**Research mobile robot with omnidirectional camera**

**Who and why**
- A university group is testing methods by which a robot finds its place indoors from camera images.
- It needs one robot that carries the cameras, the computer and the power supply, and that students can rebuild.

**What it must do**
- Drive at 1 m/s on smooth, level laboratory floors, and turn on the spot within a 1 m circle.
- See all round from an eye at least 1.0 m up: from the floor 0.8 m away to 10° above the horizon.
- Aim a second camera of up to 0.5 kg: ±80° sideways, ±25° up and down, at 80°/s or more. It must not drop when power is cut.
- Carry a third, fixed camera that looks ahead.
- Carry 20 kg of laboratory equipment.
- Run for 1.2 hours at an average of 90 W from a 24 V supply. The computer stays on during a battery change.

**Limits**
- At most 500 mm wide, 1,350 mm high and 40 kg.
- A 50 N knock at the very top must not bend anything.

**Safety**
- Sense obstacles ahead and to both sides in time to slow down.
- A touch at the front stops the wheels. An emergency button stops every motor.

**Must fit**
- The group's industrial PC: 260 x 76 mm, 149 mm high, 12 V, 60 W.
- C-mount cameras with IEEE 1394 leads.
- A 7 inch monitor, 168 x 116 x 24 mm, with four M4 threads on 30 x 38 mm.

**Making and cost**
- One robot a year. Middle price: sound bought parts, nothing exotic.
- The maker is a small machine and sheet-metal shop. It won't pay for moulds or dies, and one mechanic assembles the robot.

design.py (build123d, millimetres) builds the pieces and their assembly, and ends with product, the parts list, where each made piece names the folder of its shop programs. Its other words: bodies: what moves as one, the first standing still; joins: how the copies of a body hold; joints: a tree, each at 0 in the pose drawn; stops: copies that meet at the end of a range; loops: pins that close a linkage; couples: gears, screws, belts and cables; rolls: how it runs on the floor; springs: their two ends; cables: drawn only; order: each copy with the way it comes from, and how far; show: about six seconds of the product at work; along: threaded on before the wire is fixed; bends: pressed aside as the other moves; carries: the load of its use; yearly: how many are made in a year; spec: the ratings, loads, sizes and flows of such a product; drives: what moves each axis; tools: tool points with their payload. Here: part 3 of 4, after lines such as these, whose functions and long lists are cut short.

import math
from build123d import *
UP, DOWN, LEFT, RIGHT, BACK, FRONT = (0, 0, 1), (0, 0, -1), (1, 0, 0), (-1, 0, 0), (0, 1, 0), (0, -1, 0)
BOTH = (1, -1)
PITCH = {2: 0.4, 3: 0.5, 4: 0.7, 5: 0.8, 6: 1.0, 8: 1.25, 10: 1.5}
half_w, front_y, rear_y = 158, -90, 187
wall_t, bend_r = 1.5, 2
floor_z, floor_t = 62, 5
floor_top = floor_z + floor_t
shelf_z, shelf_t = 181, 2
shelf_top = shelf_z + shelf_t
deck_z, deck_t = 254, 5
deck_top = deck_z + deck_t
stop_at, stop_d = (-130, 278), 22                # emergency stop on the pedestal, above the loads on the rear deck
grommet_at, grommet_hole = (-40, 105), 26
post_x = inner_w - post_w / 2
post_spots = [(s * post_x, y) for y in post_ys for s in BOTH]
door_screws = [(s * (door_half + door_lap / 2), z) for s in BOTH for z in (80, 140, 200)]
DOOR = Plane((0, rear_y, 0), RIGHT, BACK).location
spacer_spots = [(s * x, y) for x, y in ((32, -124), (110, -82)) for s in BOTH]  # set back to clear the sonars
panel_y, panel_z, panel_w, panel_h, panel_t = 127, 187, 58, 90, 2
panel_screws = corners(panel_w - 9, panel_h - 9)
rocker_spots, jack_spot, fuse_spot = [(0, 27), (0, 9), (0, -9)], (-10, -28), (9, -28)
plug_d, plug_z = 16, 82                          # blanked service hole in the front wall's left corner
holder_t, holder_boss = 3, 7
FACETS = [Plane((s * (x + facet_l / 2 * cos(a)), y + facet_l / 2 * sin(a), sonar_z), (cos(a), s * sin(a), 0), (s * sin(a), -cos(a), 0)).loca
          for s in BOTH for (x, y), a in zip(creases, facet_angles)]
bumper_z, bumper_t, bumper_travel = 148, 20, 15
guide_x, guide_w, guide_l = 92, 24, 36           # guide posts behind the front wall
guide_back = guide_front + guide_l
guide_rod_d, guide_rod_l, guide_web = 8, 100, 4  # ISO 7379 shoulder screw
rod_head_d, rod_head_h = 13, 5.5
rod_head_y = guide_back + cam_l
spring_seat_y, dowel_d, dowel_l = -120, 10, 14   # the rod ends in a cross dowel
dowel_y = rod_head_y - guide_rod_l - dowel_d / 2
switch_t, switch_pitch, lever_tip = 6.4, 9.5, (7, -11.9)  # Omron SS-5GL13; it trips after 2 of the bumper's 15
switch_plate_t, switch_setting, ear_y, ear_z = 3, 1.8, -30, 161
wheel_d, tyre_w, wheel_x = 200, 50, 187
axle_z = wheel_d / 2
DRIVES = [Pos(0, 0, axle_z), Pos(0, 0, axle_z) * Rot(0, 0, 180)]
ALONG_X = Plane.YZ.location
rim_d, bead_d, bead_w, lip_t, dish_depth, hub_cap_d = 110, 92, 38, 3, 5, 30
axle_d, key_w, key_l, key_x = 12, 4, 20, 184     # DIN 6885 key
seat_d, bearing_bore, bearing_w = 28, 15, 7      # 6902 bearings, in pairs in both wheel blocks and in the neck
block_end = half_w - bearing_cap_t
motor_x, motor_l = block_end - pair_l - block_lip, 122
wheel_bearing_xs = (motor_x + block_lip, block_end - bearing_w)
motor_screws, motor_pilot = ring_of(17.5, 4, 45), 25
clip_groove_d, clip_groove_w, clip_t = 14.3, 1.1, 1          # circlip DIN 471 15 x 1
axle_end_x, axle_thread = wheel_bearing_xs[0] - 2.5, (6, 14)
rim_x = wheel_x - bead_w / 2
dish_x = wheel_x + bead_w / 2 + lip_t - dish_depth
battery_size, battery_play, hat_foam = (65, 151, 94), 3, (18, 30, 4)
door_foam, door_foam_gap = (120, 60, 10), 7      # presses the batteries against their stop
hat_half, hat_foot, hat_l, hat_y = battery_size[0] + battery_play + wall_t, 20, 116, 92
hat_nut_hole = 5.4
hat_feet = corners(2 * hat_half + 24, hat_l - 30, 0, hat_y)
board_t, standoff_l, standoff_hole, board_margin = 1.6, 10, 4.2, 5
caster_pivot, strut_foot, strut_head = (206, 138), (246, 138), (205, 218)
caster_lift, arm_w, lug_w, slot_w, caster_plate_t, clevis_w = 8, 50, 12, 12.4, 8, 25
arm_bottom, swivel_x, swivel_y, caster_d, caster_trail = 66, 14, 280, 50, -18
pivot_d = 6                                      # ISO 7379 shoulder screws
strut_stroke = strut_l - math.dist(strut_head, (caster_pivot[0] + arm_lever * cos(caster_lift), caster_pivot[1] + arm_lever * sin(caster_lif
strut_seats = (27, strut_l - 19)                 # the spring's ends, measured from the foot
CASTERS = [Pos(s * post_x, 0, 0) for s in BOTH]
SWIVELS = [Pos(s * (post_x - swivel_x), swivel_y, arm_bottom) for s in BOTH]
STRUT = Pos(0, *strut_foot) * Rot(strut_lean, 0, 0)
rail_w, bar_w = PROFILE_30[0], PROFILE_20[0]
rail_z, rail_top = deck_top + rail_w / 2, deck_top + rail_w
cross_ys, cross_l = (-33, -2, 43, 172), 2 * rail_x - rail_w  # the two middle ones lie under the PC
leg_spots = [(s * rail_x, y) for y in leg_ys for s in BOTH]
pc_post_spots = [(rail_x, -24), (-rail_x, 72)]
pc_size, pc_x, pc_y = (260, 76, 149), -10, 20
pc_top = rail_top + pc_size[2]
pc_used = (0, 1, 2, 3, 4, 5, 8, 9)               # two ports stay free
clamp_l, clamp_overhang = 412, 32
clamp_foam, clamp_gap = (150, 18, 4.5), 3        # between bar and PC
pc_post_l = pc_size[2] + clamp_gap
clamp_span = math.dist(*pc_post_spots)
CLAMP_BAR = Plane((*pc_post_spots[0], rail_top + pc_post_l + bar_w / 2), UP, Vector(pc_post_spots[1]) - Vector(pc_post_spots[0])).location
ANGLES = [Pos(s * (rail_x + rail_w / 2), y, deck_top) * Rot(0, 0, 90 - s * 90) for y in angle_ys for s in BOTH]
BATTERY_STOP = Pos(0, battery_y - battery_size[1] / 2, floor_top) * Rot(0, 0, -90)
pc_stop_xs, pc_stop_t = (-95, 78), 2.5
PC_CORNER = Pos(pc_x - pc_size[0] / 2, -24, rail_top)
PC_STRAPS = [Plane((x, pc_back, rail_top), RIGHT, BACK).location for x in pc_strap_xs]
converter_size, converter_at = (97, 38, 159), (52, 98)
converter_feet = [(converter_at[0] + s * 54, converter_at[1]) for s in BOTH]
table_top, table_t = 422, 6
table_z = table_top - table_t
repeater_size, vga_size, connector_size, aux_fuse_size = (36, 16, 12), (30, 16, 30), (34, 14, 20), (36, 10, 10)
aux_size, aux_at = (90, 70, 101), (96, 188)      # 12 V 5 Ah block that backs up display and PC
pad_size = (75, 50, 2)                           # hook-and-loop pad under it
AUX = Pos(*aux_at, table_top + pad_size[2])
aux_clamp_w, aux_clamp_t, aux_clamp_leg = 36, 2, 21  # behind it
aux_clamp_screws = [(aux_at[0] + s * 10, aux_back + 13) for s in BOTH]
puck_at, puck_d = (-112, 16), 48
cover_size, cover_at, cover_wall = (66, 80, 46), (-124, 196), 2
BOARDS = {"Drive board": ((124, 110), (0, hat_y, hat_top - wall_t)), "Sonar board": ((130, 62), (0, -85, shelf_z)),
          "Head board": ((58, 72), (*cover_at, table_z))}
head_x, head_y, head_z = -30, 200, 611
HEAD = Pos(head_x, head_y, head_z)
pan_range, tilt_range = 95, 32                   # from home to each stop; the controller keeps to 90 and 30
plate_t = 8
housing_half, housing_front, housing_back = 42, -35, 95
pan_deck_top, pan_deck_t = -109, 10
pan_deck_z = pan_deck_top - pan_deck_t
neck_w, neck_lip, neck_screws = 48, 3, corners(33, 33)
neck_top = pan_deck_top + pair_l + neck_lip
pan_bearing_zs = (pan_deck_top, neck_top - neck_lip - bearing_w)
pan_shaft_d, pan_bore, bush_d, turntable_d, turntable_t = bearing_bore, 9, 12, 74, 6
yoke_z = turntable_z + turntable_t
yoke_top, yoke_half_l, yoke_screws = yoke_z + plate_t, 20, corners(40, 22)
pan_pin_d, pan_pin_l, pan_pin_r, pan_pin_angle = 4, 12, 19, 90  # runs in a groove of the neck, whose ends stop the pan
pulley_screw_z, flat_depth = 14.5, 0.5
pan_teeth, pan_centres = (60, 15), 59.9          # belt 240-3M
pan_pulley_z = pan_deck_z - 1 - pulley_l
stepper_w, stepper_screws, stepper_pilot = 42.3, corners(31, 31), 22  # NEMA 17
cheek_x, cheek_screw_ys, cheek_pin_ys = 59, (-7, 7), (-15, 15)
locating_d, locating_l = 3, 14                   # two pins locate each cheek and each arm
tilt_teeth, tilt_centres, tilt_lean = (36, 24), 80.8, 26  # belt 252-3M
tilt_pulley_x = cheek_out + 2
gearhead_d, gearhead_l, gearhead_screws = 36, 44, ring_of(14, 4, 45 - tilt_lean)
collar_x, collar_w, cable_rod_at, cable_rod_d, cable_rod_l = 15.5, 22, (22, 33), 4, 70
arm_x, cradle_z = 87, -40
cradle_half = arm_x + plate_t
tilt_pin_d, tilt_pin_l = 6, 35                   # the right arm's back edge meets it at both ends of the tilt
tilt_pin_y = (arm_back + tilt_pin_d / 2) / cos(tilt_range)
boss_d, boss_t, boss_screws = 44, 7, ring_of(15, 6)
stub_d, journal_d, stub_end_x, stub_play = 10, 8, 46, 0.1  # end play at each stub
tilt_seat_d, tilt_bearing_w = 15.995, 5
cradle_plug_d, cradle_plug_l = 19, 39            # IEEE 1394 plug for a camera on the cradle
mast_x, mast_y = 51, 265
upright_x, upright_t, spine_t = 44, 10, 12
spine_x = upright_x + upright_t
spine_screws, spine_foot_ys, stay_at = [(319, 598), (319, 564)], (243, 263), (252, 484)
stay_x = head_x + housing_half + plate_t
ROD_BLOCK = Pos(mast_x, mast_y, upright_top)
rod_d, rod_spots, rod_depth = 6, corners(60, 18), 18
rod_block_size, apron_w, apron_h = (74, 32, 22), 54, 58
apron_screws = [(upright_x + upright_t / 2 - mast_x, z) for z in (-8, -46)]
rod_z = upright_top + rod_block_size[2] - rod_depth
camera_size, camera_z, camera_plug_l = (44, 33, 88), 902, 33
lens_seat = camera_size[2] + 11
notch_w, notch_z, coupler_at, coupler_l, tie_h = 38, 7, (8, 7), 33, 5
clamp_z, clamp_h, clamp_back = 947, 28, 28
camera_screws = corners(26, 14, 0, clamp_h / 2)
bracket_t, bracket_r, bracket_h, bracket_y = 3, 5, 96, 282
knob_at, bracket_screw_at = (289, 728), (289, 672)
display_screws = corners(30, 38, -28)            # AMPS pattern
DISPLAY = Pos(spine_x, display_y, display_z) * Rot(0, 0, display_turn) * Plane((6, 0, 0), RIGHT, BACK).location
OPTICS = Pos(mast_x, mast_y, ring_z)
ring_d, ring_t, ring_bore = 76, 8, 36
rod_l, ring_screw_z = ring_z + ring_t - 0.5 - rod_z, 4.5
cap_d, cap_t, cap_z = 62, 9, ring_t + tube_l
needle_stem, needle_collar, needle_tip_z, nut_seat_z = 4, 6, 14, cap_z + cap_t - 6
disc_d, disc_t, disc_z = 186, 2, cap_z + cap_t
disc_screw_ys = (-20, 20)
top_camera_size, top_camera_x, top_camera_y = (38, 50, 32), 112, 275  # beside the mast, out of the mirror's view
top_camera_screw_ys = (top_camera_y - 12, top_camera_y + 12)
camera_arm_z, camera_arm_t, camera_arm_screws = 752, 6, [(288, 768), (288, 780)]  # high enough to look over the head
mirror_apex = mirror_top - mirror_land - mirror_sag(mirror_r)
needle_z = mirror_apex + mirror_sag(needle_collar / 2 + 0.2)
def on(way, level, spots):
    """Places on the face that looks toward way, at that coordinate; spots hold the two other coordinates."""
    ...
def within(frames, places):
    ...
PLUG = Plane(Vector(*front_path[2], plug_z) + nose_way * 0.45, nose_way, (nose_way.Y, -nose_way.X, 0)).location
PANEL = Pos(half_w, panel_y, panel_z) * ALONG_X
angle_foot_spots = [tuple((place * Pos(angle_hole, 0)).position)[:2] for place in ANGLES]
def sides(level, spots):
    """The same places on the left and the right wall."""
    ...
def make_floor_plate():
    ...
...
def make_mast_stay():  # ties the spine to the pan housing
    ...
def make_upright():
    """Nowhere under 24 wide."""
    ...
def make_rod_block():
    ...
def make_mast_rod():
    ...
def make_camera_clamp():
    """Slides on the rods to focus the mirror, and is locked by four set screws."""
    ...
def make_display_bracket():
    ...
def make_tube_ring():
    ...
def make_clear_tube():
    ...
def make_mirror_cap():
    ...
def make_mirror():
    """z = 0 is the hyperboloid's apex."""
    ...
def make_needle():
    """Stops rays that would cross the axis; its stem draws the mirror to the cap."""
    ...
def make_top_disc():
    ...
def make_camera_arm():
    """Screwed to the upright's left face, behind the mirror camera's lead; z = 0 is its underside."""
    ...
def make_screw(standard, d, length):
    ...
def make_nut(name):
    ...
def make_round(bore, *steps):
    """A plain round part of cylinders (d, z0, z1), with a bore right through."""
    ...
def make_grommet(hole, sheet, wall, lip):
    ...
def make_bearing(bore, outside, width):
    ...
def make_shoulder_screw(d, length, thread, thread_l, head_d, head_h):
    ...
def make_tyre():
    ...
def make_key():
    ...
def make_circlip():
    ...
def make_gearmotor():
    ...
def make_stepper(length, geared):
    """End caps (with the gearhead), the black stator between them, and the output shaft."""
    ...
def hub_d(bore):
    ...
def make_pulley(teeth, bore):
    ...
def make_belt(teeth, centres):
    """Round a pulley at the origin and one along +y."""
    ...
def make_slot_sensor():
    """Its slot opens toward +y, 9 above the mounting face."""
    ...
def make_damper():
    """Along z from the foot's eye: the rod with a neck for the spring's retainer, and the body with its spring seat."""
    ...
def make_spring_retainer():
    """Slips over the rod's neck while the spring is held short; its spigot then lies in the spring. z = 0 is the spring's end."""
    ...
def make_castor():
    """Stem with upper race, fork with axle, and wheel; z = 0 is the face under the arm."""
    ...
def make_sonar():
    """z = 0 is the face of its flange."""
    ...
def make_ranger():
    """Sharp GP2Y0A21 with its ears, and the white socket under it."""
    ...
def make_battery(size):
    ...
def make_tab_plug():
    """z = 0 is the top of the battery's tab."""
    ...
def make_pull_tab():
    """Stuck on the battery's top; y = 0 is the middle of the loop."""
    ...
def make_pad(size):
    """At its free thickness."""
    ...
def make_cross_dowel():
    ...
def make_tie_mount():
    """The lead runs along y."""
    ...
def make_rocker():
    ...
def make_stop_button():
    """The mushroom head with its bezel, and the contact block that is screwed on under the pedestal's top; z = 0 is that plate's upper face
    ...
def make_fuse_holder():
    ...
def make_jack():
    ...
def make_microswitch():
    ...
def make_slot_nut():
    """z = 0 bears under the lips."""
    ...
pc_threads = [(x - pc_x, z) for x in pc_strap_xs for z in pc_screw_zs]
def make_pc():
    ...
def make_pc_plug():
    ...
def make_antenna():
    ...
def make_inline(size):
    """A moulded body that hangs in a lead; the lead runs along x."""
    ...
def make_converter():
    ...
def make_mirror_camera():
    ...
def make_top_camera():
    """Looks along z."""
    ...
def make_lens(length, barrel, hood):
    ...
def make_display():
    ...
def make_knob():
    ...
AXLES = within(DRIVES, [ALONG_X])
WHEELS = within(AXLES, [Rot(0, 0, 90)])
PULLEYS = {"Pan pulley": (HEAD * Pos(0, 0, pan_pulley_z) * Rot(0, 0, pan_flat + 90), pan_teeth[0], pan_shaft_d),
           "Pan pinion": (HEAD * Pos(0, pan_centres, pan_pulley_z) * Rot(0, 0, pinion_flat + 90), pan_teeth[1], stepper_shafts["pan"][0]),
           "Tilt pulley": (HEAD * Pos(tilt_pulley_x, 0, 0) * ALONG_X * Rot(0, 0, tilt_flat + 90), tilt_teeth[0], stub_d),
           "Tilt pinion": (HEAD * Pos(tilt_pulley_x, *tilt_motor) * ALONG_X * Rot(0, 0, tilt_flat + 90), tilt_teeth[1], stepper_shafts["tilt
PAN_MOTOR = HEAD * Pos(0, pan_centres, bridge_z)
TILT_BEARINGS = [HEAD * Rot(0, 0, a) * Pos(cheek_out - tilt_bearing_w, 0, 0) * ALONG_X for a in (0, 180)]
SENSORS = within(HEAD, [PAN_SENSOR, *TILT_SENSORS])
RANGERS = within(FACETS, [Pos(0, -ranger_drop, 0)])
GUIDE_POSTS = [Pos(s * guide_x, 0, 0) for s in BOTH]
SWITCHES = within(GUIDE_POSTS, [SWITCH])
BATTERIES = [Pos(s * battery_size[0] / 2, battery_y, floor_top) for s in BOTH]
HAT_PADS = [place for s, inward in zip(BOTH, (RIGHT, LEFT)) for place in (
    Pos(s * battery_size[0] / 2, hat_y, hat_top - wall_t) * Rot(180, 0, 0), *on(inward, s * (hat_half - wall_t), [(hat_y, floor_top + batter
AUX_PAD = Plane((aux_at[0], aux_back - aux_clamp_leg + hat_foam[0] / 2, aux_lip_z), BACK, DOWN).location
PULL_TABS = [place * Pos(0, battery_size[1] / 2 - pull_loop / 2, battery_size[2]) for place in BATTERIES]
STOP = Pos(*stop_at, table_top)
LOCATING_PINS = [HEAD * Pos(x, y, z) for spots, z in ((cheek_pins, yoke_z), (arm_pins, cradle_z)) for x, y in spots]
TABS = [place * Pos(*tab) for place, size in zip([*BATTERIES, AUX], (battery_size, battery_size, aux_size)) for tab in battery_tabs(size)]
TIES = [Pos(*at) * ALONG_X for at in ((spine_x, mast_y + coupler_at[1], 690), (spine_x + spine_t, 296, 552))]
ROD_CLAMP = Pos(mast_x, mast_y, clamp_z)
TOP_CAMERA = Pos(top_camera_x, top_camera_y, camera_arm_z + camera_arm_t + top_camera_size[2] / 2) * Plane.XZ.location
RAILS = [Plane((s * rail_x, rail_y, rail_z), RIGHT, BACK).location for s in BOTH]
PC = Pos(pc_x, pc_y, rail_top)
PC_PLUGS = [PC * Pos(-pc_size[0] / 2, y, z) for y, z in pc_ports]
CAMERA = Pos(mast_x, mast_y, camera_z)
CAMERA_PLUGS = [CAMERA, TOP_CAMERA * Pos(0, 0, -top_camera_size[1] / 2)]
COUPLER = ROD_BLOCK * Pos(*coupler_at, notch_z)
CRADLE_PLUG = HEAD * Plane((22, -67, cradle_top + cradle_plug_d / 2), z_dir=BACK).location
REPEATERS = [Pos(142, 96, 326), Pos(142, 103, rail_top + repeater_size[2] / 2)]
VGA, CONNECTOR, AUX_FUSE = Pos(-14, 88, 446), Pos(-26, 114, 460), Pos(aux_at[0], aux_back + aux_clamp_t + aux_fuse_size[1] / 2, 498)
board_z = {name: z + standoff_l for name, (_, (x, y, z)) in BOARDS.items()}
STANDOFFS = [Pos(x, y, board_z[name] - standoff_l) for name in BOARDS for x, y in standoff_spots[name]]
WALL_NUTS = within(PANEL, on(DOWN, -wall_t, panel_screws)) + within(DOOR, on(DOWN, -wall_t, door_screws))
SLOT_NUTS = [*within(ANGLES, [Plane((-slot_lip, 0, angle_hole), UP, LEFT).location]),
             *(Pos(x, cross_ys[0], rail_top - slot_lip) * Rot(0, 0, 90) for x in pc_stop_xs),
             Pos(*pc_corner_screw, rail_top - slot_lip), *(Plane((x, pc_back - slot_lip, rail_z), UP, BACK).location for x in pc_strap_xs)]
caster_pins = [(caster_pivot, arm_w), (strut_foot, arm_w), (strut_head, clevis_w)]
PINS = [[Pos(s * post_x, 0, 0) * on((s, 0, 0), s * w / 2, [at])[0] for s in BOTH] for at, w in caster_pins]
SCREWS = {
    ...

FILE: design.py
    "Clamp bar screw": ("ISO7380", 5, 30, on(UP, rail_top + pc_post_l + bar_w, pc_post_spots)),
    "Battery clamp screw": ("ISO7380", 4, 8, on(UP, table_top + aux_clamp_t, aux_clamp_screws)),
    "Converter screw": ("ISO7380", 4, 8, on(UP, deck_top + 2, converter_feet)),
    "Pedestal screw": ("ISO10642", 5, 16, on(UP, table_top, leg_spots)),
    "Cover screw": ("ISO7380", 3, 8, on(UP, table_top + 3, cover_screw_spots)),
    "Housing foot screw": ("ISO4762", 4, 16, on(DOWN, table_z, housing_foot_spots)),
    "Housing screw": ("ISO7380", 4, 16, within(HEAD, sides(housing_half + plate_t, pan_deck_screws))),
    "Bridge screw": ("ISO7380", 4, 16, within(HEAD, sides(housing_half + plate_t, bridge_screws))),
    "Neck screw": ("ISO4762", 4, 14, within(HEAD, on(DOWN, pan_deck_z + 4.5, neck_screws))),
    "Pan motor screw": ("ISO4762", 3, 8, within(PAN_MOTOR, on(UP, plate_t - 3.5, stepper_screws))),
    "Pulley screw": ("ISO4026", 3, 4, [place * on(FRONT, flat_depth - bore / 2 - 4, [(0, pulley_screw_z)])[0] for place, _, bore in PULLEYS.values()]),
    "Sensor screw": ("ISO4762", 3, 8, within(SENSORS, on(UP, 3, sensor_holes))),
    "Yoke screw": ("ISO4762", 4, 10, within(HEAD, on(UP, yoke_top - 4, yoke_screws))),
    "Cheek screw": ("ISO4762", 4, 12, within(HEAD, on(DOWN, yoke_z + 4, cheek_feet))),
    "Tilt motor screw": ("ISO7380", 3, 12, within(HEAD * TILT_MOTOR, on(UP, plate_t, gearhead_screws))),
    "Collar screw": ("ISO4026", 4, 6, within(HEAD * COLLAR, on(FRONT, -gearhead_d / 2 - 6, [(0, collar_w / 2)]))),
    "Cradle screw": ("ISO7380", 4, 16, within(HEAD, on(DOWN, cradle_z, arm_feet))),
    "Boss screw": ("ISO4762", 3, 10, within(within(HEAD, STUBS), on(UP, cradle_half - stub_end_x + boss_t - 3, boss_screws))),
    "Flag screw": ("ISO4026", 3, 4, within(HEAD * FLAG, on(RIGHT, -journal_d / 2 - 4, [(0, 4)]))),
    "Spine foot screw": ("ISO4762", 6, 20, on(DOWN, table_z, spine_foot_spots)),
    "Stay screw": ("ISO4762", 5, 50, on(LEFT, spine_x + spine_t - 5, [stay_at])),
    "Spine screw": ("ISO4762", 6, 16, on(LEFT, spine_x + spine_t - 6, spine_screws)),
    "Apron screw": ("ISO4762", 4, 22, within(ROD_BLOCK, on(FRONT, 4 - rod_block_size[1] / 2, apron_screws))),
    "Rod screw": ("ISO4026", 4, 4, [place for frame, z in ((ROD_BLOCK, rod_block_size[2] - 9), (ROD_CLAMP, clamp_h / 2), (OPTICS, ring_screw_z))
                                    for place in within(frame, sides(rod_spots[0][0] + rod_d / 2 + 4, [(y, z) for _, y in rod_spots[:2]]))]),
    "Camera screw": ("ISO4762", 3, 16, within(ROD_CLAMP, on(BACK, clamp_back, camera_screws))),
    "Display screw": ("ISO7380", 4, 8, within(DISPLAY, on(DOWN, -bracket_t, display_screws))),
    "Display bracket screw": ("ISO7380", 5, 10, on(LEFT, spine_x + bracket_t, [bracket_screw_at])),
    "Disc screw": ("ISO7380", 4, 8, within(OPTICS, on(UP, disc_z + disc_t, [(0, y) for y in disc_screw_ys]))),
    "Camera arm screw": ("ISO7380", 4, 12, on(LEFT, spine_x + camera_arm_t, camera_arm_screws)),
    "Top camera screw": ("ISO4762", 3, 10, on(DOWN, camera_arm_z, [(top_camera_x, y) for y in top_camera_screw_ys])),
}
# name: standard, places
NUT_SETS = {
    "Pivot nut": ("ISO7040 M5", [place * Pos(0, 0, -w) * Rot(180, 0, 0) for places, (_, w) in zip(PINS, caster_pins) for place in places]),
    "Angle nut": ("ISO7040 M5", on(DOWN, deck_z, angle_foot_spots)),
    "Jack nut": ("ISO4035 M8x1", within(PANEL, on(DOWN, 0, [jack_spot]))),
    "Needle nut": ("ISO4032 M4", [OPTICS * Pos(0, 0, nut_seat_z)]),
}


def placed(part, places):
    return [place * part for place in places]


def screws(name):
    *size, places = SCREWS[name]
    return placed(make_screw(*size), places)


def nuts(name):
    return placed(make_nut(NUT_SETS[name][0]), NUT_SETS[name][1])


def along(frames, *zs):
    return within(frames, [Pos(0, 0, z) for z in zs])


if __name__ == "__main__":
    wheel_inner, wheel_outer = make_bearing(bearing_bore, seat_d, bearing_w)
    pan_inner, pan_outer = make_bearing(bearing_bore, seat_d, bearing_w)
    tilt_inner, tilt_outer = make_bearing(journal_d, round(tilt_seat_d), tilt_bearing_w)
    gearmotor, gearmotor_shaft = make_gearmotor()
    pan_caps, pan_stator, pan_output = make_stepper(40, False)
    tilt_caps, tilt_stator, tilt_output = make_stepper(48, True)
    damper_rod, damper_body = make_damper()
    castor_stem, castor_fork, castor_wheel = make_castor()
    ranger, ranger_socket = make_ranger()
    microswitch, switch_lever = make_microswitch()
    stop_button, stop_contacts = make_stop_button()
    SPACERS = along(AXLES, wheel_bearing_xs[0] + bearing_w) + along(HEAD, pan_bearing_zs[0] + bearing_w)
    pulley = {name: place * make_pulley(teeth, bore) for name, (place, teeth, bore) in PULLEYS.items()}
    STRUTS = within(CASTERS, [STRUT])
    rods = [(s * guide_x, bumper_z) for s in BOTH]

    assembly = Compound(children=[
        Pos(0, 0, floor_z) * make_floor_plate(),  # Floor plate-1
        *placed(make_post(), [Pos(x, y, floor_top) for x, y in post_spots]),  # Post
        Pos(0, 0, 0) * make_body_shell(),  # Body shell-1
        Pos(0, 0, 0) * make_front_wall(),  # Front wall-1
        PLUG * make_round(0, (plug_d + 3, 0, 1.5), (plug_d, -wall_t, 0), (plug_d + 1.2, -wall_t - 2, -wall_t)),  # Blanking plug-1
        Pos(0, 0, 0) * make_sonar_band(),  # Sonar band-1
        Pos(0, 0, shelf_z) * make_shelf(),  # Shelf-1
        *placed(make_shelf_spacer(), [Pos(x, y, shelf_top) for x, y in spacer_spots]),  # Shelf spacer
        Pos(0, 0, deck_z) * make_deck(),  # Deck-1
        Pos(*grommet_at, deck_z) * make_grommet(grommet_hole, deck_t, 2.5, 2.5),  # Grommet-1
        STOP * stop_button,  # Stop button-1
        STOP * stop_contacts,  # Stop contact block-1
        *placed(make_sonar_holder(), along(FACETS, -wall_t)),  # Sonar holder
        *placed(make_sonar(), along(FACETS, -wall_t - holder_t)),  # Sonar
        *placed(ranger, RANGERS),  # Ranger
        *placed(ranger_socket, RANGERS),  # Ranger socket
        PANEL * make_switch_panel(),  # Switch panel-1
        *placed(make_round(3, (6.3, 0, 1.5), (standoff_hole, -0.9, 0)), WALL_NUTS),  # Wall nut
        *placed(make_rocker(), within(PANEL, [Pos(*spot, panel_t) for spot in rocker_spots])),  # Rocker switch
        PANEL * Pos(*jack_spot, panel_t) * make_jack(),  # Charging socket-1
        PANEL * Pos(*fuse_spot, panel_t) * make_fuse_holder(),  # Fuse holder-1
        *placed(make_battery(battery_size), BATTERIES),  # Battery
        *placed(make_tab_plug(), TABS),  # Tab plug
        *placed(make_pull_tab(), PULL_TABS),  # Pull tab
        Pos(0, hat_y, 0) * make_battery_hat(),  # Battery hat-1
        *placed(make_round(4, (7.9, 0, 2), (hat_nut_hole, -0.9, 0)), on(UP, floor_top + wall_t, hat_feet)),  # Hat nut
        *placed(make_pad(hat_foam), [*HAT_PADS, AUX_PAD]),  # Hat foam
        DOOR * make_battery_door(),  # Battery door-1
        DOOR * Pos(0, floor_top + battery_size[2] / 2, -door_foam[2]) * make_pad(door_foam),  # Door foam-1
        *placed(make_round(3, (standoff_hole, 0, standoff_l)), STANDOFFS),  # Standoff
        Pos(0, hat_y, board_z["Drive board"]) * make_drive_board(),  # Drive board-1
        Pos(*BOARDS["Sonar board"][1][:2], board_z["Sonar board"]) * make_sonar_board(),  # Sonar board-1
        Pos(*cover_at, board_z["Head board"]) * make_head_board(),  # Head board-1

        Pos(0, 0, bumper_z) * make_bumper(),  # Bumper-1
        Pos(0, 0, bumper_z) * make_bumper_strip(),  # Bumper strip-1
        *placed(make_cross_dowel(), within(GUIDE_POSTS, [Pos(0, dowel_y, bumper_z)])),  # Cross dowel
        *placed(make_guide_post(), GUIDE_POSTS),  # Guide post
        *placed(make_switch_plate(), along(SWITCHES, (switch_t - guide_w) / 2 - switch_plate_t)),  # Switch plate
        *placed(make_shoulder_screw(guide_rod_d, guide_rod_l, 6, 11, rod_head_d, rod_head_h), on(BACK, rod_head_y, rods)),  # Bumper rod
        *placed(make_switch_cam(), on(BACK, guide_back, rods)),  # Switch cam
        *placed(make_bumper_spring(), on(BACK, spring_seat_y, rods)),  # Bumper spring
        *placed(microswitch, SWITCHES),  # Bumper switch
        *placed(switch_lever, SWITCHES),  # Switch lever

        *placed(make_bearing_block(), DRIVES),  # Bearing block
        *placed(wheel_outer, along(AXLES, *wheel_bearing_xs)),  # Wheel bearing outer
        *placed(wheel_inner, along(AXLES, *wheel_bearing_xs)),  # Wheel bearing inner
        *placed(make_bearing_spacer(), SPACERS),  # Bearing spacer
        *placed(make_inner_spacer(), SPACERS),  # Inner spacer
        *placed(make_bearing_cap(), along(AXLES, block_end)),  # Bearing cap
        *placed(gearmotor, along(AXLES, motor_x)),  # Gearmotor
        *placed(gearmotor_shaft, along(AXLES, motor_x)),  # Gearmotor shaft
        *placed(make_axle(), along(AXLES, axle_end_x)),  # Axle
        *placed(make_circlip(), along(AXLES, wheel_bearing_xs[0] - clip_t)),  # Circlip
        *placed(make_key(), within(DRIVES, [Pos(key_x, 0, axle_d / 2 - key_depth)])),  # Key
        *placed(make_rim(), along(WHEELS, rim_x)),  # Rim
        *placed(make_rim_flange(), along(WHEELS, rim_x - lip_t)),  # Rim flange
        *placed(make_tyre(), along(AXLES, wheel_x)),  # Tyre
        *placed(make_hub_cap(), along(AXLES, dish_x)),  # Hub cap

        *placed(make_caster_bracket(), CASTERS),  # Caster bracket
        *placed(make_strut_clevis(), CASTERS),  # Strut clevis
        *placed(make_caster_arm(), CASTERS),  # Caster arm
        *placed(make_shoulder_screw(pivot_d, arm_w, 5, 9.5, 10, 4.5), PINS[0] + PINS[1]),  # Arm pin
        *placed(make_shoulder_screw(pivot_d, clevis_w, 5, 9.5, 10, 4.5), PINS[2]),  # Clevis pin
        *placed(damper_rod, STRUTS),  # Damper rod
        *placed(damper_body, STRUTS),  # Damper body
        *placed(make_strut_spring(), along(STRUTS, strut_seats[0])),  # Strut spring
        *placed(make_spring_retainer(), along(STRUTS, strut_seats[0])),  # Spring retainer
        *placed(castor_stem, SWIVELS),  # Castor stem
        *placed(castor_fork, SWIVELS),  # Castor fork
        *placed(castor_wheel, within(SWIVELS, [Pos(0, caster_trail, caster_d / 2 - arm_bottom) * ALONG_X])),  # Castor wheel

        *placed(make_side_rail(), RAILS),  # Side rail
        *placed(make_cross_rail(), [Pos(-cross_l / 2, y, rail_z) * ALONG_X for y in cross_ys]),  # Cross rail
        *placed(make_pedestal_leg(), [Pos(x, y, rail_top) for x, y in leg_spots]),  # Pedestal leg
        *placed(make_pc_post(), [Pos(x, y, rail_top) for x, y in pc_post_spots]),  # PC post
        CLAMP_BAR * Pos(0, 0, -clamp_overhang) * make_clamp_bar(),  # Clamp bar-1
        CLAMP_BAR * Plane((-bar_w / 2, 0, clamp_span / 2), UP, RIGHT).location * make_pad(clamp_foam),  # Clamp foam-1
        *placed(make_rail_angle(), [*ANGLES, BATTERY_STOP]),  # Rail angle
        *placed(make_slot_nut(), SLOT_NUTS),  # Slot nut
        *placed(make_round(5.3, (30, 0, pc_stop_t)), [Pos(x, cross_ys[0], rail_top) for x in pc_stop_xs]),  # PC stop
        PC_CORNER * make_pc_corner(),  # PC corner-1
        *placed(make_pc_strap(), PC_STRAPS),  # PC strap
        PC * make_pc(),  # PC-1
        *placed(make_pc_plug(), [PC_PLUGS[k] for k in pc_used]),  # PC plug
        Pos(*puck_at, pc_top) * make_antenna(),  # Antenna-1
        Pos(*puck_at, pc_top) * make_round(0, (20, 0, 3)),  # Antenna magnet-1
        Pos(*converter_at, deck_top) * make_converter(),  # Converter-1
        Pos(0, 0, table_z) * make_pedestal_top(),  # Pedestal top-1
        Pos(*aux_at, table_top) * make_pad(pad_size),  # Battery pad-1
        AUX * make_battery(aux_size),  # Display battery-1
        Pos(0, 0, 0) * make_battery_clamp(),  # Battery clamp-1
        Pos(*cover_at, table_top) * make_driver_cover(),  # Driver cover-1

        *placed(make_housing_side(), [HEAD * Pos(x, 0, 0) for x in (housing_half, -housing_half - plate_t)]),  # Housing side
        HEAD * Pos(0, 0, pan_deck_top) * make_pan_deck(),  # Pan deck-1
        HEAD * Pos(0, 0, pan_deck_top) * make_neck(),  # Neck-1
        *placed(pan_outer, along(HEAD, *pan_bearing_zs)),  # Pan bearing outer
        *placed(pan_inner, along(HEAD, *pan_bearing_zs)),  # Pan bearing inner
        HEAD * Pos(0, 0, yoke_z) * make_pan_shaft(),  # Pan shaft-1
        HEAD * Pos(*pan_pin_at, yoke_z - pan_pin_l) * make_round(0, (pan_pin_d, 0, pan_pin_l)),  # Pan stop pin-1
        HEAD * Pos(0, 0, pan_deck_z - 1) * make_pan_sleeve(),  # Pan sleeve-1
        PAN_MOTOR * make_motor_bridge(),  # Motor bridge-1
        PAN_MOTOR * pan_caps,  # Pan motor-1
        PAN_MOTOR * pan_stator,  # Pan stator-1
        PAN_MOTOR * pan_output,  # Pan motor shaft-1
        pulley["Pan pulley"],  # Pan pulley-1
        pulley["Pan pinion"],  # Pan pinion-1
        HEAD * Pos(0, 0, pan_pulley_z) * make_belt(pan_teeth, pan_centres),  # Pan belt-1
        *placed(make_slot_sensor(), SENSORS),  # Slot sensor
        HEAD * Pos(0, 0, yoke_z) * make_yoke_base(),  # Yoke base-1
        HEAD * Pos(0, 0, yoke_top) * make_round(pan_bore, (bush_d + 4, 0, 1), (bush_d - 0.1, -plate_t, 0)),  # Cable bush-1
        HEAD * Pos(cheek_x, 0, 0) * make_motor_cheek(),  # Motor cheek-1
        HEAD * Pos(-cheek_x, 0, 0) * make_sensor_cheek(),  # Sensor cheek-1
        HEAD * Pos(-cheek_x - tilt_pin_l, tilt_pin_y, 0) * ALONG_X * make_round(0, (tilt_pin_d, 0, tilt_pin_l)),  # Tilt stop pin-1
        *placed(make_round(0, (locating_d, 0, locating_l)), LOCATING_PINS),  # Locating pin
        *placed(tilt_outer, TILT_BEARINGS),  # Tilt bearing outer
        *placed(tilt_inner, TILT_BEARINGS),  # Tilt bearing inner
        HEAD * TILT_MOTOR * tilt_caps,  # Tilt motor-1
        HEAD * TILT_MOTOR * tilt_stator,  # Tilt stator-1
        HEAD * TILT_MOTOR * tilt_output,  # Tilt motor shaft-1
        HEAD * COLLAR * make_motor_collar(),  # Motor collar-1
        HEAD * COLLAR * Pos(*cable_rod_at, collar_w - cable_rod_l) * make_round(0, (cable_rod_d, 0, cable_rod_l)),  # Cable rod-1
        pulley["Tilt pulley"],  # Tilt pulley-1
        pulley["Tilt pinion"],  # Tilt pinion-1
        HEAD * Pos(tilt_pulley_x, 0, 0) * ALONG_X * Rot(0, 0, -tilt_lean) * make_belt(tilt_teeth, tilt_centres),  # Tilt belt-1
        HEAD * Pos(0, 0, cradle_z) * make_cradle_floor(),  # Cradle floor-1
        *placed(make_cradle_arm(), [HEAD * Pos(x, 0, 0) for x in (arm_x, -cradle_half)]),  # Cradle arm
        *placed(make_tilt_stub(), within(HEAD, STUBS)),  # Tilt stub
        HEAD * FLAG * make_tilt_flag(),  # Tilt flag-1

        Pos(spine_x, 0, 0) * make_spine(),  # Spine-1
        Pos(stay_x, *stay_at) * ALONG_X * make_mast_stay(),  # Mast stay-1
        Pos(upright_x, 0, 0) * make_upright(),  # Upright-1
        ROD_BLOCK * make_rod_block(),  # Rod block-1
        *placed(make_mast_rod(), [Pos(mast_x + x, mast_y + y, rod_z) for x, y in rod_spots]),  # Mast rod
        ROD_CLAMP * make_camera_clamp(),  # Camera clamp-1
        CAMERA * make_mirror_camera(),  # Mirror camera-1
        CAMERA * Pos(0, 0, lens_seat) * make_lens(44, 29, 34),  # Mirror lens-1
        *placed(make_round(0, (10, 0, 6), (19, -14, 0), (14, -21, -14), (7, -camera_plug_l, -21)), CAMERA_PLUGS),  # Camera plug
        COUPLER * make_round(0, (11, 0, coupler_l)),  # Lead coupler-1
        CRADLE_PLUG * make_round(0, (10, 0, 6), (cradle_plug_d, 6, 20), (14, 20, 27), (7, 27, cradle_plug_l)),  # Cradle plug-1

        *placed(make_inline(repeater_size), REPEATERS),  # Repeater
        VGA * make_inline(vga_size),  # VGA coupling-1
        CONNECTOR * make_inline(connector_size),  # Head connector-1
        AUX_FUSE * make_inline(aux_fuse_size),  # Display fuse-1
        *placed(make_tie_mount(), TIES),  # Tie mount
        Pos(0, 0, 0) * make_display_bracket(),  # Display bracket-1
        DISPLAY * make_display(),  # Display-1
        Pos(spine_x + bracket_t, *knob_at) * ALONG_X * make_knob(),  # Knob-1
        OPTICS * make_tube_ring(),  # Tube ring-1
        OPTICS * Pos(0, 0, ring_t) * make_clear_tube(),  # Clear tube-1
        OPTICS * Pos(0, 0, cap_z) * make_mirror_cap(),  # Mirror cap-1
        OPTICS * Pos(0, 0, mirror_apex) * make_mirror(),  # Mirror-1
        OPTICS * Pos(0, 0, needle_z) * make_needle(),  # Needle-1
        OPTICS * Pos(0, 0, disc_z) * make_top_disc(),  # Top disc-1
        Pos(spine_x, 0, camera_arm_z) * make_camera_arm(),  # Camera arm-1
        TOP_CAMERA * make_top_camera(),  # Top camera-1
        TOP_CAMERA * Pos(0, 0, top_camera_size[1] / 2) * Rot(0, 0, 180) * make_lens(50, 30, 32),  # Top lens-1

        *screws("Floor screw"),  # Floor screw
        *screws("Gearmotor screw"),  # Gearmotor screw
        *screws("Flange screw"),  # Flange screw
        *screws("Hub screw"),  # Hub screw
        *screws("Wall screw"),  # Wall screw
        *screws("Front screw"),  # Front screw
        *screws("Band screw"),  # Band screw
        *screws("Ranger screw"),  # Ranger screw
        *screws("Shelf screw"),  # Shelf screw
        *screws("Spacer screw"),  # Spacer screw
        *screws("Switch screw"),  # Switch screw
        *screws("Hat screw"),  # Hat screw
        *screws("Door screw"),  # Door screw
        *screws("Battery stop screw"),  # Battery stop screw
        *screws("Board screw"),  # Board screw
        *screws("Panel screw"),  # Panel screw
        *screws("Caster screw"),  # Caster screw
        *screws("Deck screw"),  # Deck screw
        *screws("Deck front screw"),  # Deck front screw
        *screws("Cross rail screw"),  # Cross rail screw
        *screws("Upright screw"),  # Upright screw
        *screws("Angle screw"),  # Angle screw
        *screws("Angle foot screw"),  # Angle foot screw
        *screws("PC stop screw"),  # PC stop screw
        *screws("PC corner screw"),  # PC corner screw
        *screws("Strap screw"),  # Strap screw
        *screws("PC screw"),  # PC screw
        *screws("Battery clamp screw"),  # Battery clamp screw
        *screws("Clamp bar screw"),  # Clamp bar screw
        *screws("Converter screw"),  # Converter screw
        *screws("Pedestal screw"),  # Pedestal screw
        *screws("Cover screw"),  # Cover screw
        *screws("Housing foot screw"),  # Housing foot screw
        *screws("Housing screw"),  # Housing screw
        *screws("Bridge screw"),  # Bridge screw
        *screws("Neck screw"),  # Neck screw
        *screws("Pan motor screw"),  # Pan motor screw
        *screws("Pulley screw"),  # Pulley screw
        *screws("Sensor screw"),  # Sensor screw
        *screws("Yoke screw"),  # Yoke screw
        *screws("Cheek screw"),  # Cheek screw
        *screws("Tilt motor screw"),  # Tilt motor screw
        *screws("Collar screw"),  # Collar screw
        *screws("Cradle screw"),  # Cradle screw
        *screws("Boss screw"),  # Boss screw
        *screws("Flag screw"),  # Flag screw
        *screws("Spine foot screw"),  # Spine foot screw
        *screws("Stay screw"),  # Stay screw
        *screws("Spine screw"),  # Spine screw
        *screws("Apron screw"),  # Apron screw
        *screws("Rod screw"),  # Rod screw
        *screws("Camera screw"),  # Camera screw
        *screws("Display screw"),  # Display screw
        *screws("Display bracket screw"),  # Display bracket screw
        *screws("Disc screw"),  # Disc screw
        *screws("Camera arm screw"),  # Camera arm screw
        *screws("Top camera screw"),  # Top camera screw
        *nuts("Pivot nut"),  # Pivot nut
        *nuts("Angle nut"),  # Angle nut
        *nuts("Jack nut"),  # Jack nut
        *nuts("Needle nut"),  # Needle nut
    ])

# ---------------------------------------------------------------- product

AL, SHEET = "aluminium 6061-T6", "aluminium 5052-H32"
BRIGHT, BLACK, CREAM = "aluminium", "black anodised", "#dedfd6 paint"


def made(material, finish, *names, **more):
    return {name: {"folder": name.lower().replace(" ", "_"), "material": material, "finish": finish, **more} for name in names}


def bought(what, finish, material, grams, **more):
    return {"bought": what, "finish": finish, "material": material, "grams": grams, **more}


def threads(places, d, depth, male=False, pitch=None):
    return [{"male": male, "d": d, "pitch": pitch or PITCH[d], "from": tuple(place.position), "to": tuple((place * Pos(0, 0, -depth)).position)}
            for place in places]


def c(name, *numbers):
    return [f"{name}-{k}" for k in numbers or (1,)]


def every(name, count):
    return c(name, *range(1, count + 1))


def all_screws(*names):
    return [copy for name in names for copy in every(name, len(SCREWS[name][3]))]


def way_of(place):
    return tuple(round(v, 4) + 0.0 for v in Plane(place).z_dir)


def against(way):
    return tuple(-v for v in way)


def put(copies, way=UP, travel=40):
    return {"put": copies, "from": way, "travel": travel}


def group(name, *steps):
    return {"group": name, "steps": list(steps)}


def driven(name, *numbers):
    """Steps that put in screws or nuts of one name, each along its axis."""
    places, travel = (SCREWS[name][3], SCREWS[name][2] + 3) if name in SCREWS else (NUT_SETS[name][1], 12)
    ways = {}
    for k in numbers or range(1, len(places) + 1):
        ways.setdefault(way_of(places[k - 1]), []).append(f"{name}-{k}")
    return [put(copies, way, travel) for way, copies in ways.items()]


def bearing(kind, k):
    return [f"{kind} bearing outer-{k}", f"{kind} bearing inner-{k}"]


GEARMOTOR = "DC gear motor 42 mm, 24 V 50 W, 32:1, with 500-line encoder"
PAN_STEPPER, TILT_STEPPER = "stepper motor NEMA 17, 0.4 N m, 1.2 A", "stepper motor NEMA 17, 0.5 N m, 1.2 A, with two-stage 36 mm gearhead 19:1"
DAMPER, CASTOR = "oil damper for a coil spring, 90 mm between eyes", "swivel castor 50 mm with M10 stem"
RANGER, MICROSWITCH = "infrared ranger Sharp GP2Y0A21, 5 V", "microswitch with formed lever, Omron SS-5GL13, 5 A"
BLACK_SCREWS = ("Hub screw", "Ranger screw", "Panel screw", "Display screw", "Display bracket screw", "Disc screw", "Camera arm screw",
                "Cover screw", "Caster screw")
C_MOUNT = dict(d=25.4, pitch=0.794)

pieces = {
    **made(AL, BRIGHT, "Floor plate", "Post", "Shelf spacer", "Deck", "Bearing block", "Bearing spacer", "Bearing cap", "Hub cap", "Switch plate",
           "Strut clevis", "Rail angle", "Pedestal top", "Housing side", "Pan deck", "Neck", "Pan shaft", "Pan sleeve", "Motor bridge", "Yoke base",
           "Motor cheek", "Sensor cheek", "Cradle floor", "Cradle arm", "Spine", "Mast stay", "Upright", "Rod block", "Camera clamp", "Inner spacer",
           "PC corner", "PC strap"),
    **made("aluminium 6063-T6", BRIGHT, "Side rail", "Cross rail", "Pedestal leg", "PC post", "Clamp bar"),
    **made(AL, BLACK, "Caster bracket", "Caster arm", "Tilt flag", "Mirror cap", "Camera arm", "Rim flange", "Tube ring"),
    **made(AL, "#d8b524 anodised", "Motor collar"),
    **made(AL, BRIGHT, "Rim", inside=BLACK),
    **made(AL, "chrome", "Mirror"),
    **made(SHEET, CREAM, "Body shell", "Front wall", "Sonar band", "Shelf", "Battery door"),
    **made(SHEET, BLACK, "Switch panel", "Display bracket", "Battery clamp"),
    **made(SHEET, BRIGHT, "Battery hat"),
    **made(SHEET, "#7fa3d4 paint", "Top disc"),
    **made("stainless steel 303", "stainless steel", "Axle", "Tilt stub", "Mast rod"),
    **made("free-cutting steel 11SMnPb30", "blackened steel", "Needle"),
    **made("acetal (POM)", "black plastic", "Guide post", "Switch cam"),
    **made("ABS", "#1d2124 plastic", "Bumper"),
    **made("rubber EPDM", "#f4f6f6 plastic", "Bumper strip"),
    **made("acrylic", "clear", "Clear tube"),
    **made("PA12", "black plastic", "Sonar holder", "Driver cover"),
    **made("spring steel", "blackened steel", "Bumper spring", "Strut spring"),
    **made("FR4", "green plastic", *BOARDS),
    **{name: {"bought": f"{standard} {'M' * (standard != 'TAPPING')}{d}x{length}",
              "finish": "blackened steel" if name in BLACK_SCREWS else "stainless steel"} for name, (standard, d, length, _) in SCREWS.items()},
    **{name: {"bought": standard} for name, (standard, _) in NUT_SETS.items()},
    **{f"{kind} bearing {ring}": {"bought": f"BEARING {number}"} for kind, number in (("Wheel", 6902), ("Pan", 6902), ("Tilt", 688))
       for ring in ("inner", "outer")},
    **{name: bought(f"timing pulley HTD 3M, {teeth} teeth, bore {bore}", "dark grey anodised", AL, round(0.02 * teeth ** 2 + 3),
                    threads=threads(on(FRONT, -hub_d(bore) / 2, [(0, pulley_screw_z)]), 3, 4.5)) for name, (_, teeth, bore) in PULLEYS.items()},
    "Wall nut": {"bought": "CLINCH M3"},
    "Hat nut": {"bought": "CLINCH M4"},
    "Standoff": {"bought": f"STANDOFF M3x{standoff_l}"},
    "Rocker switch": {"bought": "SWITCH rocker", "finish": "black plastic"},
    "Charging socket": {"bought": "JACK 5.5x2.1"},
    "Antenna magnet": {"bought": "MAGNET 20x3"},
    "Pan stop pin": {"bought": f"ISO2338 {pan_pin_d}x{pan_pin_l}"},
    "Tilt stop pin": {"bought": f"ISO2338 {tilt_pin_d}x{tilt_pin_l}"},
    "Locating pin": {"bought": f"ISO2338 {locating_d}x{locating_l}"},
    "Stop button": bought("emergency stop button, 40 mm mushroom, latching, for a 22 mm hole", "#c0281e plastic", "PA6", 25,
                          threads=threads([Pos(0, 0, -table_t)], stop_d, 11, True, 1)),
    "Stop contact block": bought("contact block with ring nut, normally closed, positive opening, 10 A, shrouded", "black plastic", "PA6", 20,
                                 threads=threads([Pos(0, 0, -table_t)], stop_d, 14, pitch=1)),
    "Pull tab": bought("self-adhesive battery pull loop, 20 wide", "#b3261e plastic", "PET", 2),
    "Cable rod": bought(f"ground stainless pin {cable_rod_d} x {cable_rod_l}", "stainless steel", "stainless steel 420", 7),
    "Fuse holder": bought("snap-in panel fuse holder 5 x 20 with fuse 10 A", "black plastic", "PA6", 9),
    "Display fuse": bought("self-adhesive in-line fuse holder 5 x 20 with fuse 10 A", "black plastic", "PA6", 4),
    "Tab plug": bought("insulated receptacle for a 4.8 mm tab", "black plastic", "PA6", 0.8),
    "Tie mount": bought("self-adhesive mount with nylon cable tie", "black plastic", "PA6", 0.5),
    "Door foam": bought("self-adhesive foam pad 120 x 60 x 10", "black rubber", "foam", 8),
    "Hat foam": bought("self-adhesive foam tape 18 x 4, 30 long", "black rubber", "foam", 0.3),
    "Clamp foam": bought("self-adhesive foam tape 18 x 4.5, 150 long", "black rubber", "foam", 1.5),
    "Circlip": bought(f"circlip DIN 471 {bearing_bore} x {clip_t}", "blackened steel", "spring steel", 0.7, flexible=True),
    "Cross dowel": bought(f"cross dowel M6, {dowel_d} x {dowel_l}", "zinc steel", "mild steel S235", 6,
                          threads=threads(on(BACK, dowel_d / 2, [(0, 0)]), 6, dowel_d)),
    "Blanking plug": bought("rubber blanking plug 16", "black rubber", "rubber", 2),
    "Grommet": bought("rubber grommet 26 x 5", "black rubber", "rubber", 4),
    "Cable bush": bought("nylon cable bush 9 x 12 x 8", "black plastic", "PA6", 0.6),
    "Sonar": bought("electrostatic sonar 50 kHz with ranging module, SensComp 600, 5 V", "#9a7440 paint", "steel DC01", 19),
    "Ranger": bought(RANGER, "#34383c plastic", "ABS", 3.2),
    "Ranger socket": bought(RANGER, "white plastic", "PA6", 0.4),
    "Battery": bought("sealed lead battery 12 V 7 Ah", "dark grey plastic", "ABS", 2200),
    "Display battery": bought("sealed lead battery 12 V 5 Ah", "#1b1f22 plastic", "ABS", 1600),
    "Battery pad": bought("self-adhesive hook-and-loop pad 75 x 50", "black plastic", "PA6", 4),
    "Bumper rod": bought("shoulder screw ISO 7379 8 x 100, M6", "blackened steel", "alloy steel 42CrMo4", 47,
                         threads=threads([Pos(0, 0, -guide_rod_l)], 6, 11, True)),
    "Arm pin": bought("shoulder screw ISO 7379 6 x 50, M5", "blackened steel", "alloy steel 42CrMo4", 15, threads=threads([Pos(0, 0, -arm_w)], 5, 9.5, True)),
    "Clevis pin": bought("shoulder screw ISO 7379 6 x 25, M5", "blackened steel", "alloy steel 42CrMo4", 10,
                         threads=threads([Pos(0, 0, -clevis_w)], 5, 9.5, True)),
    "Bumper switch": bought(MICROSWITCH, "black plastic", "PBT-GF30", 1.6),
    # the lever is hinged on its switch and sprung from inside it
    "Switch lever": {"bought": MICROSWITCH, "material": "stainless spring steel 301", "finish": "stainless steel", "flexible": True},
    "Gearmotor": bought(GEARMOTOR, "zinc steel", "mild steel S235", 620, threads=threads(on(UP, 0, motor_screws), 4, 8)),
    "Gearmotor shaft": bought(GEARMOTOR, "steel", "steel C45", 12),
    "Key": bought(f"parallel key DIN 6885 A {key_w} x {key_w} x {key_l}", "steel", "steel C45", 2.4),
    "Tyre": bought("foam-filled tyre 200 x 50", "#8f989c rubber", "rubber NR", 560),
    "Damper rod": bought(DAMPER, "aluminium", AL, 18),
    "Damper body": bought(DAMPER, "aluminium", AL, 26),
    "Spring retainer": bought("slotted spring retainer for a coil-over damper, 28 mm", "aluminium", AL, 5),
    "Castor stem": bought(CASTOR, "zinc steel", "mild steel S235", 55, threads=threads([Pos(0, 0, 15)], 10, 15, True)),
    "Castor fork": bought(CASTOR, "zinc steel", "mild steel S235", 60),
    "Castor wheel": bought(CASTOR, "#33363a rubber", "rubber NR", 40),
    "Slot nut": bought("T-slot nut M5 for slot 8", "zinc steel", "mild steel S235", 6, threads=threads([Pos(0, 0, 1)], 5, 5.5)),
    "PC stop": bought("heavy washer 5.3 x 30 x 2.5", "zinc steel", "mild steel S235", 13),
    "PC": bought("industrial PC, 2.4 GHz, 4 GB, 12 V 60 W", "#23292b paint", "steel DC01", 2800,
                 threads=threads(on(BACK, pc_size[1] / 2, pc_threads), 4, 8)),
    "PC plug": bought("moulded plug of a PC lead", "#55595c plastic", "PVC", 9),
    "Antenna": bought("wireless LAN antenna, puck with magnetic foot", "black plastic", "ABS", 35),
    "Converter": bought("DC-DC converter 24 V to 12 V, 120 W, with remote on/off, back-up battery charger and low-voltage cut-off", "#4a5566 paint",
                        "aluminium 5052-H32", 480),
    "Pan motor": bought(PAN_STEPPER, "aluminium", AL, 130, threads=threads(on(UP, 0, stepper_screws), 3, 6)),
    "Pan stator": bought(PAN_STEPPER, "black paint", "electrical steel M400-50A", 145),
    "Pan motor shaft": bought(PAN_STEPPER, "steel", "steel C45", 6),
    "Tilt motor": bought(TILT_STEPPER, "aluminium", AL, 330, threads=threads(on(UP, 0, gearhead_screws), 3, 6)),
    "Tilt stator": bought(TILT_STEPPER, "black paint", "electrical steel M400-50A", 215),
    "Tilt motor shaft": bought(TILT_STEPPER, "steel", "steel C45", 15),
    "Pan belt": bought("timing belt HTD 240-3M-9", "black rubber", "rubber CR", 5),
    "Tilt belt": bought("timing belt HTD 252-3M-9", "black rubber", "rubber CR", 5),
    "Slot sensor": bought("slotted optical switch, 5 mm slot, 5 V", "black plastic", "PBT-GF30", 3),
    "Mirror camera": bought("IEEE 1394 colour camera 1024 x 768, 12 V 3 W", "#9ba3a8 paint", AL, 250,
                            threads=threads(on(BACK, camera_size[1] / 2, [(x, z + clamp_z - camera_z) for x, z in camera_screws]), 3,
                                            6) + threads([Pos(0, 0, lens_seat)], depth=5, **C_MOUNT)),
    "Top camera": bought("IEEE 1394 colour camera 640 x 480, 12 V 2 W", "#3c4043 paint", AL, 110,
                         threads=threads(on(FRONT, -top_camera_size[2] / 2, [(0, y - top_camera_y) for y in top_camera_screw_ys]), 3,
                                         5) + threads([Pos(0, 0, top_camera_size[1] / 2)], depth=5, **C_MOUNT)),
    "Mirror lens": bought("C-mount lens 6 mm", "black paint", AL, 70, threads=threads([Pos(0, 0, 0)], depth=4, male=True, **C_MOUNT)),
    "Top lens": bought("C-mount lens 8 mm", "black paint", AL, 80, threads=threads([Pos(0, 0, 0)], depth=4, male=True, **C_MOUNT)),
    "Camera plug": bought("IEEE 1394 plug, six pins", "black plastic", "PVC", 8),
    "Lead coupler": bought("IEEE 1394 coupler, socket to socket", "white plastic", "PVC", 5),
    "Repeater": bought("IEEE 1394 in-line repeater", "white plastic", "ABS", 12),
    "VGA coupling": bought("VGA plug and socket", "#2a3f86 plastic", "PVC", 24),
    "Head connector": bought("keyed plug and socket, two poles, 9 A", "#e4e6c4 plastic", "PA6", 6),
    "Cradle plug": bought("IEEE 1394 plug, six pins", "black plastic", "PVC", 8),
    "Display": bought("7 inch LCD monitor, 12 V 7 W", "#1b2226 plastic", "ABS", 420, threads=threads(on(DOWN, 0, display_screws), 4, 7)),
    "Knob": bought("star knob with M5 x 10 stud", "black plastic", "PA6", 8, threads=threads([Pos(0, 0, 0)], 5, 10, True)),
}

SIDES = ((1, "left", LEFT), (2, "right", RIGHT))
bodies = {
    "chassis": c("Floor plate"),
    "bumper": c("Bumper") + c("Bumper strip") + every("Bumper rod", 2) + every("Cross dowel", 2) + every("Switch cam", 2),
    "yoke": [*c("Pan shaft"), *c("Pan stop pin"), *c("Pan sleeve"), *c("Inner spacer", 3), *every("Pan bearing inner", 2), *c("Pan pulley"), *c("Pulley screw", 1),
             *c("Yoke base"), *c("Cable bush"), *c("Motor cheek"), *c("Sensor cheek"), *c("Tilt stop pin"), *every("Locating pin", 4),
             *every("Tilt bearing outer", 2), *c("Tilt motor"), *c("Tilt stator"), *c("Motor collar"), *c("Cable rod"), *c("Tilt belt"),
             *c("Slot sensor", 2, 3), *c("Sensor screw", 3, 4, 5, 6),
             *all_screws("Yoke screw", "Cheek screw", "Tilt motor screw", "Collar screw")],
    # the plug lies loose on the cradle, held by its lead
    "cradle": [*c("Cradle floor"), *every("Cradle arm", 2), *every("Tilt stub", 2), *every("Tilt bearing inner", 2), *c("Tilt pulley"),
               *c("Pulley screw", 3), *c("Tilt flag"), *c("Cradle plug"), *c("Locating pin", 5, 6, 7, 8),
               *all_screws("Cradle screw", "Boss screw", "Flag screw")],
    "pan rotor": c("Pan motor shaft") + c("Pan pinion") + c("Pulley screw", 2),
    "tilt rotor": c("Tilt motor shaft") + c("Tilt pinion") + c("Pulley screw", 4),
}
head_at = (head_x, head_y, head_z)
joints = [
    {"name": "pan", "type": "hinge", "on": "chassis", "moves": "yoke", "at": (head_x, head_y, head_z + neck_top), "axis": UP,
     "range": [-pan_range, pan_range]},
    {"name": "tilt", "type": "hinge", "on": "yoke", "moves": "cradle", "at": head_at, "axis": LEFT, "range": [-tilt_range, tilt_range]},
    {"name": "pan motor", "type": "hinge", "on": "chassis", "moves": "pan rotor", "at": tuple(PAN_MOTOR.position), "axis": UP},
    {"name": "tilt motor", "type": "hinge", "on": "yoke", "moves": "tilt rotor", "at": tuple((HEAD * TILT_MOTOR).position), "axis": LEFT},
    # pushed at one end, the bumper swings up to three degrees about the other rod instead of sliding
    {"name": "bumper", "type": "slide", "on": "chassis", "moves": "bumper", "at": (0, front_y, bumper_z), "axis": BACK, "range": [0, bumper_travel]},
]
stops = [{"joint": "bumper", "at": 0, "between": ["Switch cam-1", "Guide post-1"]},
         {"joint": "bumper", "at": bumper_travel, "between": ["Bumper-1", "Front wall-1"]},
         *({"joint": "pan", "at": s * pan_range, "between": ["Pan stop pin-1", "Neck-1"]} for s in BOTH),
         *({"joint": "tilt", "at": s * tilt_range, "between": ["Cradle arm-2", "Tilt stop pin-1"]} for s in BOTH)]
loops, springs, wheels, drives = [], [], [], []
for k, side, out in SIDES:
    x, swivel = out[0] * post_x, SWIVELS[k - 1].position.X
    seats = [tuple((CASTERS[k - 1] * STRUT * Pos(0, 0, z)).position) for z in strut_seats]
    bodies |= {
        f"{side} wheel": [*(f"{name}-{k}" for name in ("Axle", "Gearmotor shaft", "Inner spacer", "Circlip", "Key", "Rim", "Rim flange", "Tyre",
                                                       "Hub cap", "Hub screw")),
                          *c("Wheel bearing inner", 2 * k - 1, 2 * k), *c("Flange screw", 3 * k - 2, 3 * k - 1, 3 * k)],
        f"{side} caster arm": c("Caster arm", k) + c("Castor stem", k) + c("Arm pin", k, k + 2) + c("Pivot nut", k, k + 2),
        f"{side} damper": c("Damper body", k), f"{side} damper rod": c("Damper rod", k) + c("Spring retainer", k),
        f"{side} caster fork": c("Castor fork", k), f"{side} caster wheel": c("Castor wheel", k),
    }
    joints += [
        {"name": f"{side} wheel", "type": "hinge", "on": "chassis", "moves": f"{side} wheel", "at": (out[0] * wheel_x, 0, axle_z), "axis": LEFT},
        {"name": f"{side} caster arm", "type": "hinge", "on": "chassis", "moves": f"{side} caster arm", "at": (x, *caster_pivot), "axis": LEFT,
         "range": [0, caster_lift]},
        {"name": f"{side} damper swing", "type": "hinge", "on": "chassis", "moves": f"{side} damper", "at": (x, *strut_head), "axis": LEFT},
        {"name": f"{side} damper stroke", "type": "slide", "on": f"{side} damper", "moves": f"{side} damper rod", "at": seats[0],
         "axis": way_of(STRUT), "range": [0, strut_stroke]},
        {"name": f"{side} swivel", "type": "hinge", "on": f"{side} caster arm", "moves": f"{side} caster fork", "at": (swivel, swivel_y, arm_bottom),
         "axis": UP},
        {"name": f"{side} caster wheel", "type": "hinge", "on": f"{side} caster fork", "moves": f"{side} caster wheel",
         "at": (swivel, swivel_y + caster_trail, caster_d / 2), "axis": LEFT},
    ]
    loops.append({"between": [f"{side} damper rod", f"{side} caster arm"], "at": (x, *strut_foot), "axis": LEFT})
    stops += [{"joint": f"{side} caster arm", "at": 0, "between": [f"Caster arm-{k}", f"Caster bracket-{k}"]},
              {"joint": f"{side} caster arm", "at": caster_lift, "between": [f"Damper rod-{k}", f"Damper body-{k}"]}]
    springs += [{"copy": f"Strut spring-{k}", "from": [f"{side} damper rod", seats[0]], "to": [f"{side} damper", seats[1]]},
                {"copy": f"Bumper spring-{k}", "from": ["chassis", (out[0] * guide_x, front_y, bumper_z)],
                 "to": ["bumper", (out[0] * guide_x, spring_seat_y, bumper_z)]}]
    wheels += [[f"{side} wheel", f"Tyre-{k}"], [f"{side} caster wheel", f"Castor wheel-{k}"]]
    # 0.15 N m at 2.6 A and 3200 rpm, through 32:1 at 73%; the driver limits the current to 3.6 A. The controller reads that current, and holds
    # starts and stops to 2 m/s2; from 0.2 m/s it stops in 11 of the 13 mm that the bumper has left after tripping
    drives.append({"joint": f"{side} wheel", "by": [f"Gearmotor-{k}", f"Gearmotor shaft-{k}"], "rated": 3.5, "peak": 4.8, "speed": 600, "brake": False})
# Pan: 0.3 N m running, through 4:1. Tilt: 0.07 N m running at the driver's 0.35 A, through 19:1 at 80% and 1.5:1; without current the
# motor's detent of 0.02 N m holds 0.7 N m at the cradle, which with its load asks 0.46
drives += [{"joint": "pan", "by": ["Pan motor-1", "Pan motor shaft-1"], "rated": 1.1, "peak": 1.5, "speed": 90, "brake": False},
           {"joint": "tilt", "by": ["Tilt motor-1", "Tilt motor shaft-1"], "rated": 1.6, "peak": 2.2, "speed": 90, "brake": False}]

joins = [
    # wheel and pan bearings are tight on their shafts; their outer rings slip into the seats and are shut in
    *([f"Wheel bearing inner-{k}", f"Axle-{(k + 1) // 2}", "press"] for k in range(1, 5)),
    *([copy, "Pan shaft-1", "press"] for copy in every("Pan bearing inner", 2)),
    ["Tilt bearing outer-1", "Motor cheek-1", "press"], ["Tilt bearing outer-2", "Sensor cheek-1", "press"],
    *([f"Tilt bearing inner-{k}", f"Tilt stub-{k}", "press"] for k in (1, 2)),  # a push fit, so that a stub comes out for a new belt
    *([f"Circlip-{k}", f"Axle-{k}", "snap"] for k in (1, 2)), *([f"Switch cam-{k}", f"Bumper rod-{k}", "press"] for k in (1, 2)),
    *([f"Locating pin-{k}", "Yoke base-1" if k <= len(cheek_pins) else "Cradle floor-1", "press"] for k in range(1, len(LOCATING_PINS) + 1)),
    *([f"Standoff-{4 * n + k}", sheet, "press"] for n, sheet in enumerate(("Battery hat-1", "Shelf-1", "Pedestal top-1")) for k in range(1, 5)),
    *([copy, "Body shell-1", "press"] for copy in every("Wall nut", len(panel_screws + door_screws))),
    *([copy, "Battery hat-1", "press"] for copy in every("Hat nut", len(hat_feet))),
    ["Pan stop pin-1", "Pan shaft-1", "press"], ["Tilt stop pin-1", "Sensor cheek-1", "press"], ["Cable rod-1", "Motor collar-1", "press"],
    *([copy, "Switch panel-1", "snap"] for copy in every("Rocker switch", 3) + c("Fuse holder")), ["Blanking plug-1", "Front wall-1", "snap"],
    *([f"Sonar-{k}", f"Sonar holder-{k}", "glue"] for k in range(1, 9)),
    ["Bumper strip-1", "Bumper-1", "glue"], ["Clear tube-1", "Tube ring-1", "glue"], ["Clear tube-1", "Mirror cap-1", "glue"],
    ["Cable bush-1", "Yoke base-1", "glue"],
    *([copy, "Battery hat-1", "glue"] for copy in every("Hat foam", len(HAT_PADS))),
    ["Hat foam-5", "Battery clamp-1", "glue"], ["Display fuse-1", "Battery clamp-1", "glue"],
    *([f"Pull tab-{k}", f"Battery-{k}", "glue"] for k in (1, 2)),
    ["Door foam-1", "Battery door-1", "glue"], ["Clamp foam-1", "Clamp bar-1", "glue"], ["Tie mount-1", "Upright-1", "glue"],
    ["Tie mount-2", "Spine-1", "glue"],
    ["Antenna magnet-1", "Antenna-1", "glue"], ["Antenna magnet-1", "PC-1", "magnet"],
    # each half of the pad is stuck on, and the battery lifts off between hooks and loops
    ["Battery pad-1", "Pedestal top-1", "glue"], ["Battery pad-1", "Display battery-1", "glue"],
    # plugs are held by their sprung contacts and pull out by hand
    *([copy, "PC-1", "press"] for copy in every("PC plug", len(pc_used))),
    ["Camera plug-1", "Mirror camera-1", "press"], ["Camera plug-2", "Top camera-1", "press"],
    *([f"Tab plug-{2 * n + k}", battery, "press"] for n, battery in enumerate(every("Battery", 2) + c("Display battery")) for k in (1, 2)),
    # these two are also held by their leads; the upper repeater, VGA coupling and head connector only hang in theirs
    ["Lead coupler-1", "Rod block-1", "rests"], ["Repeater-2", "Side rail-1", "rests"],
]
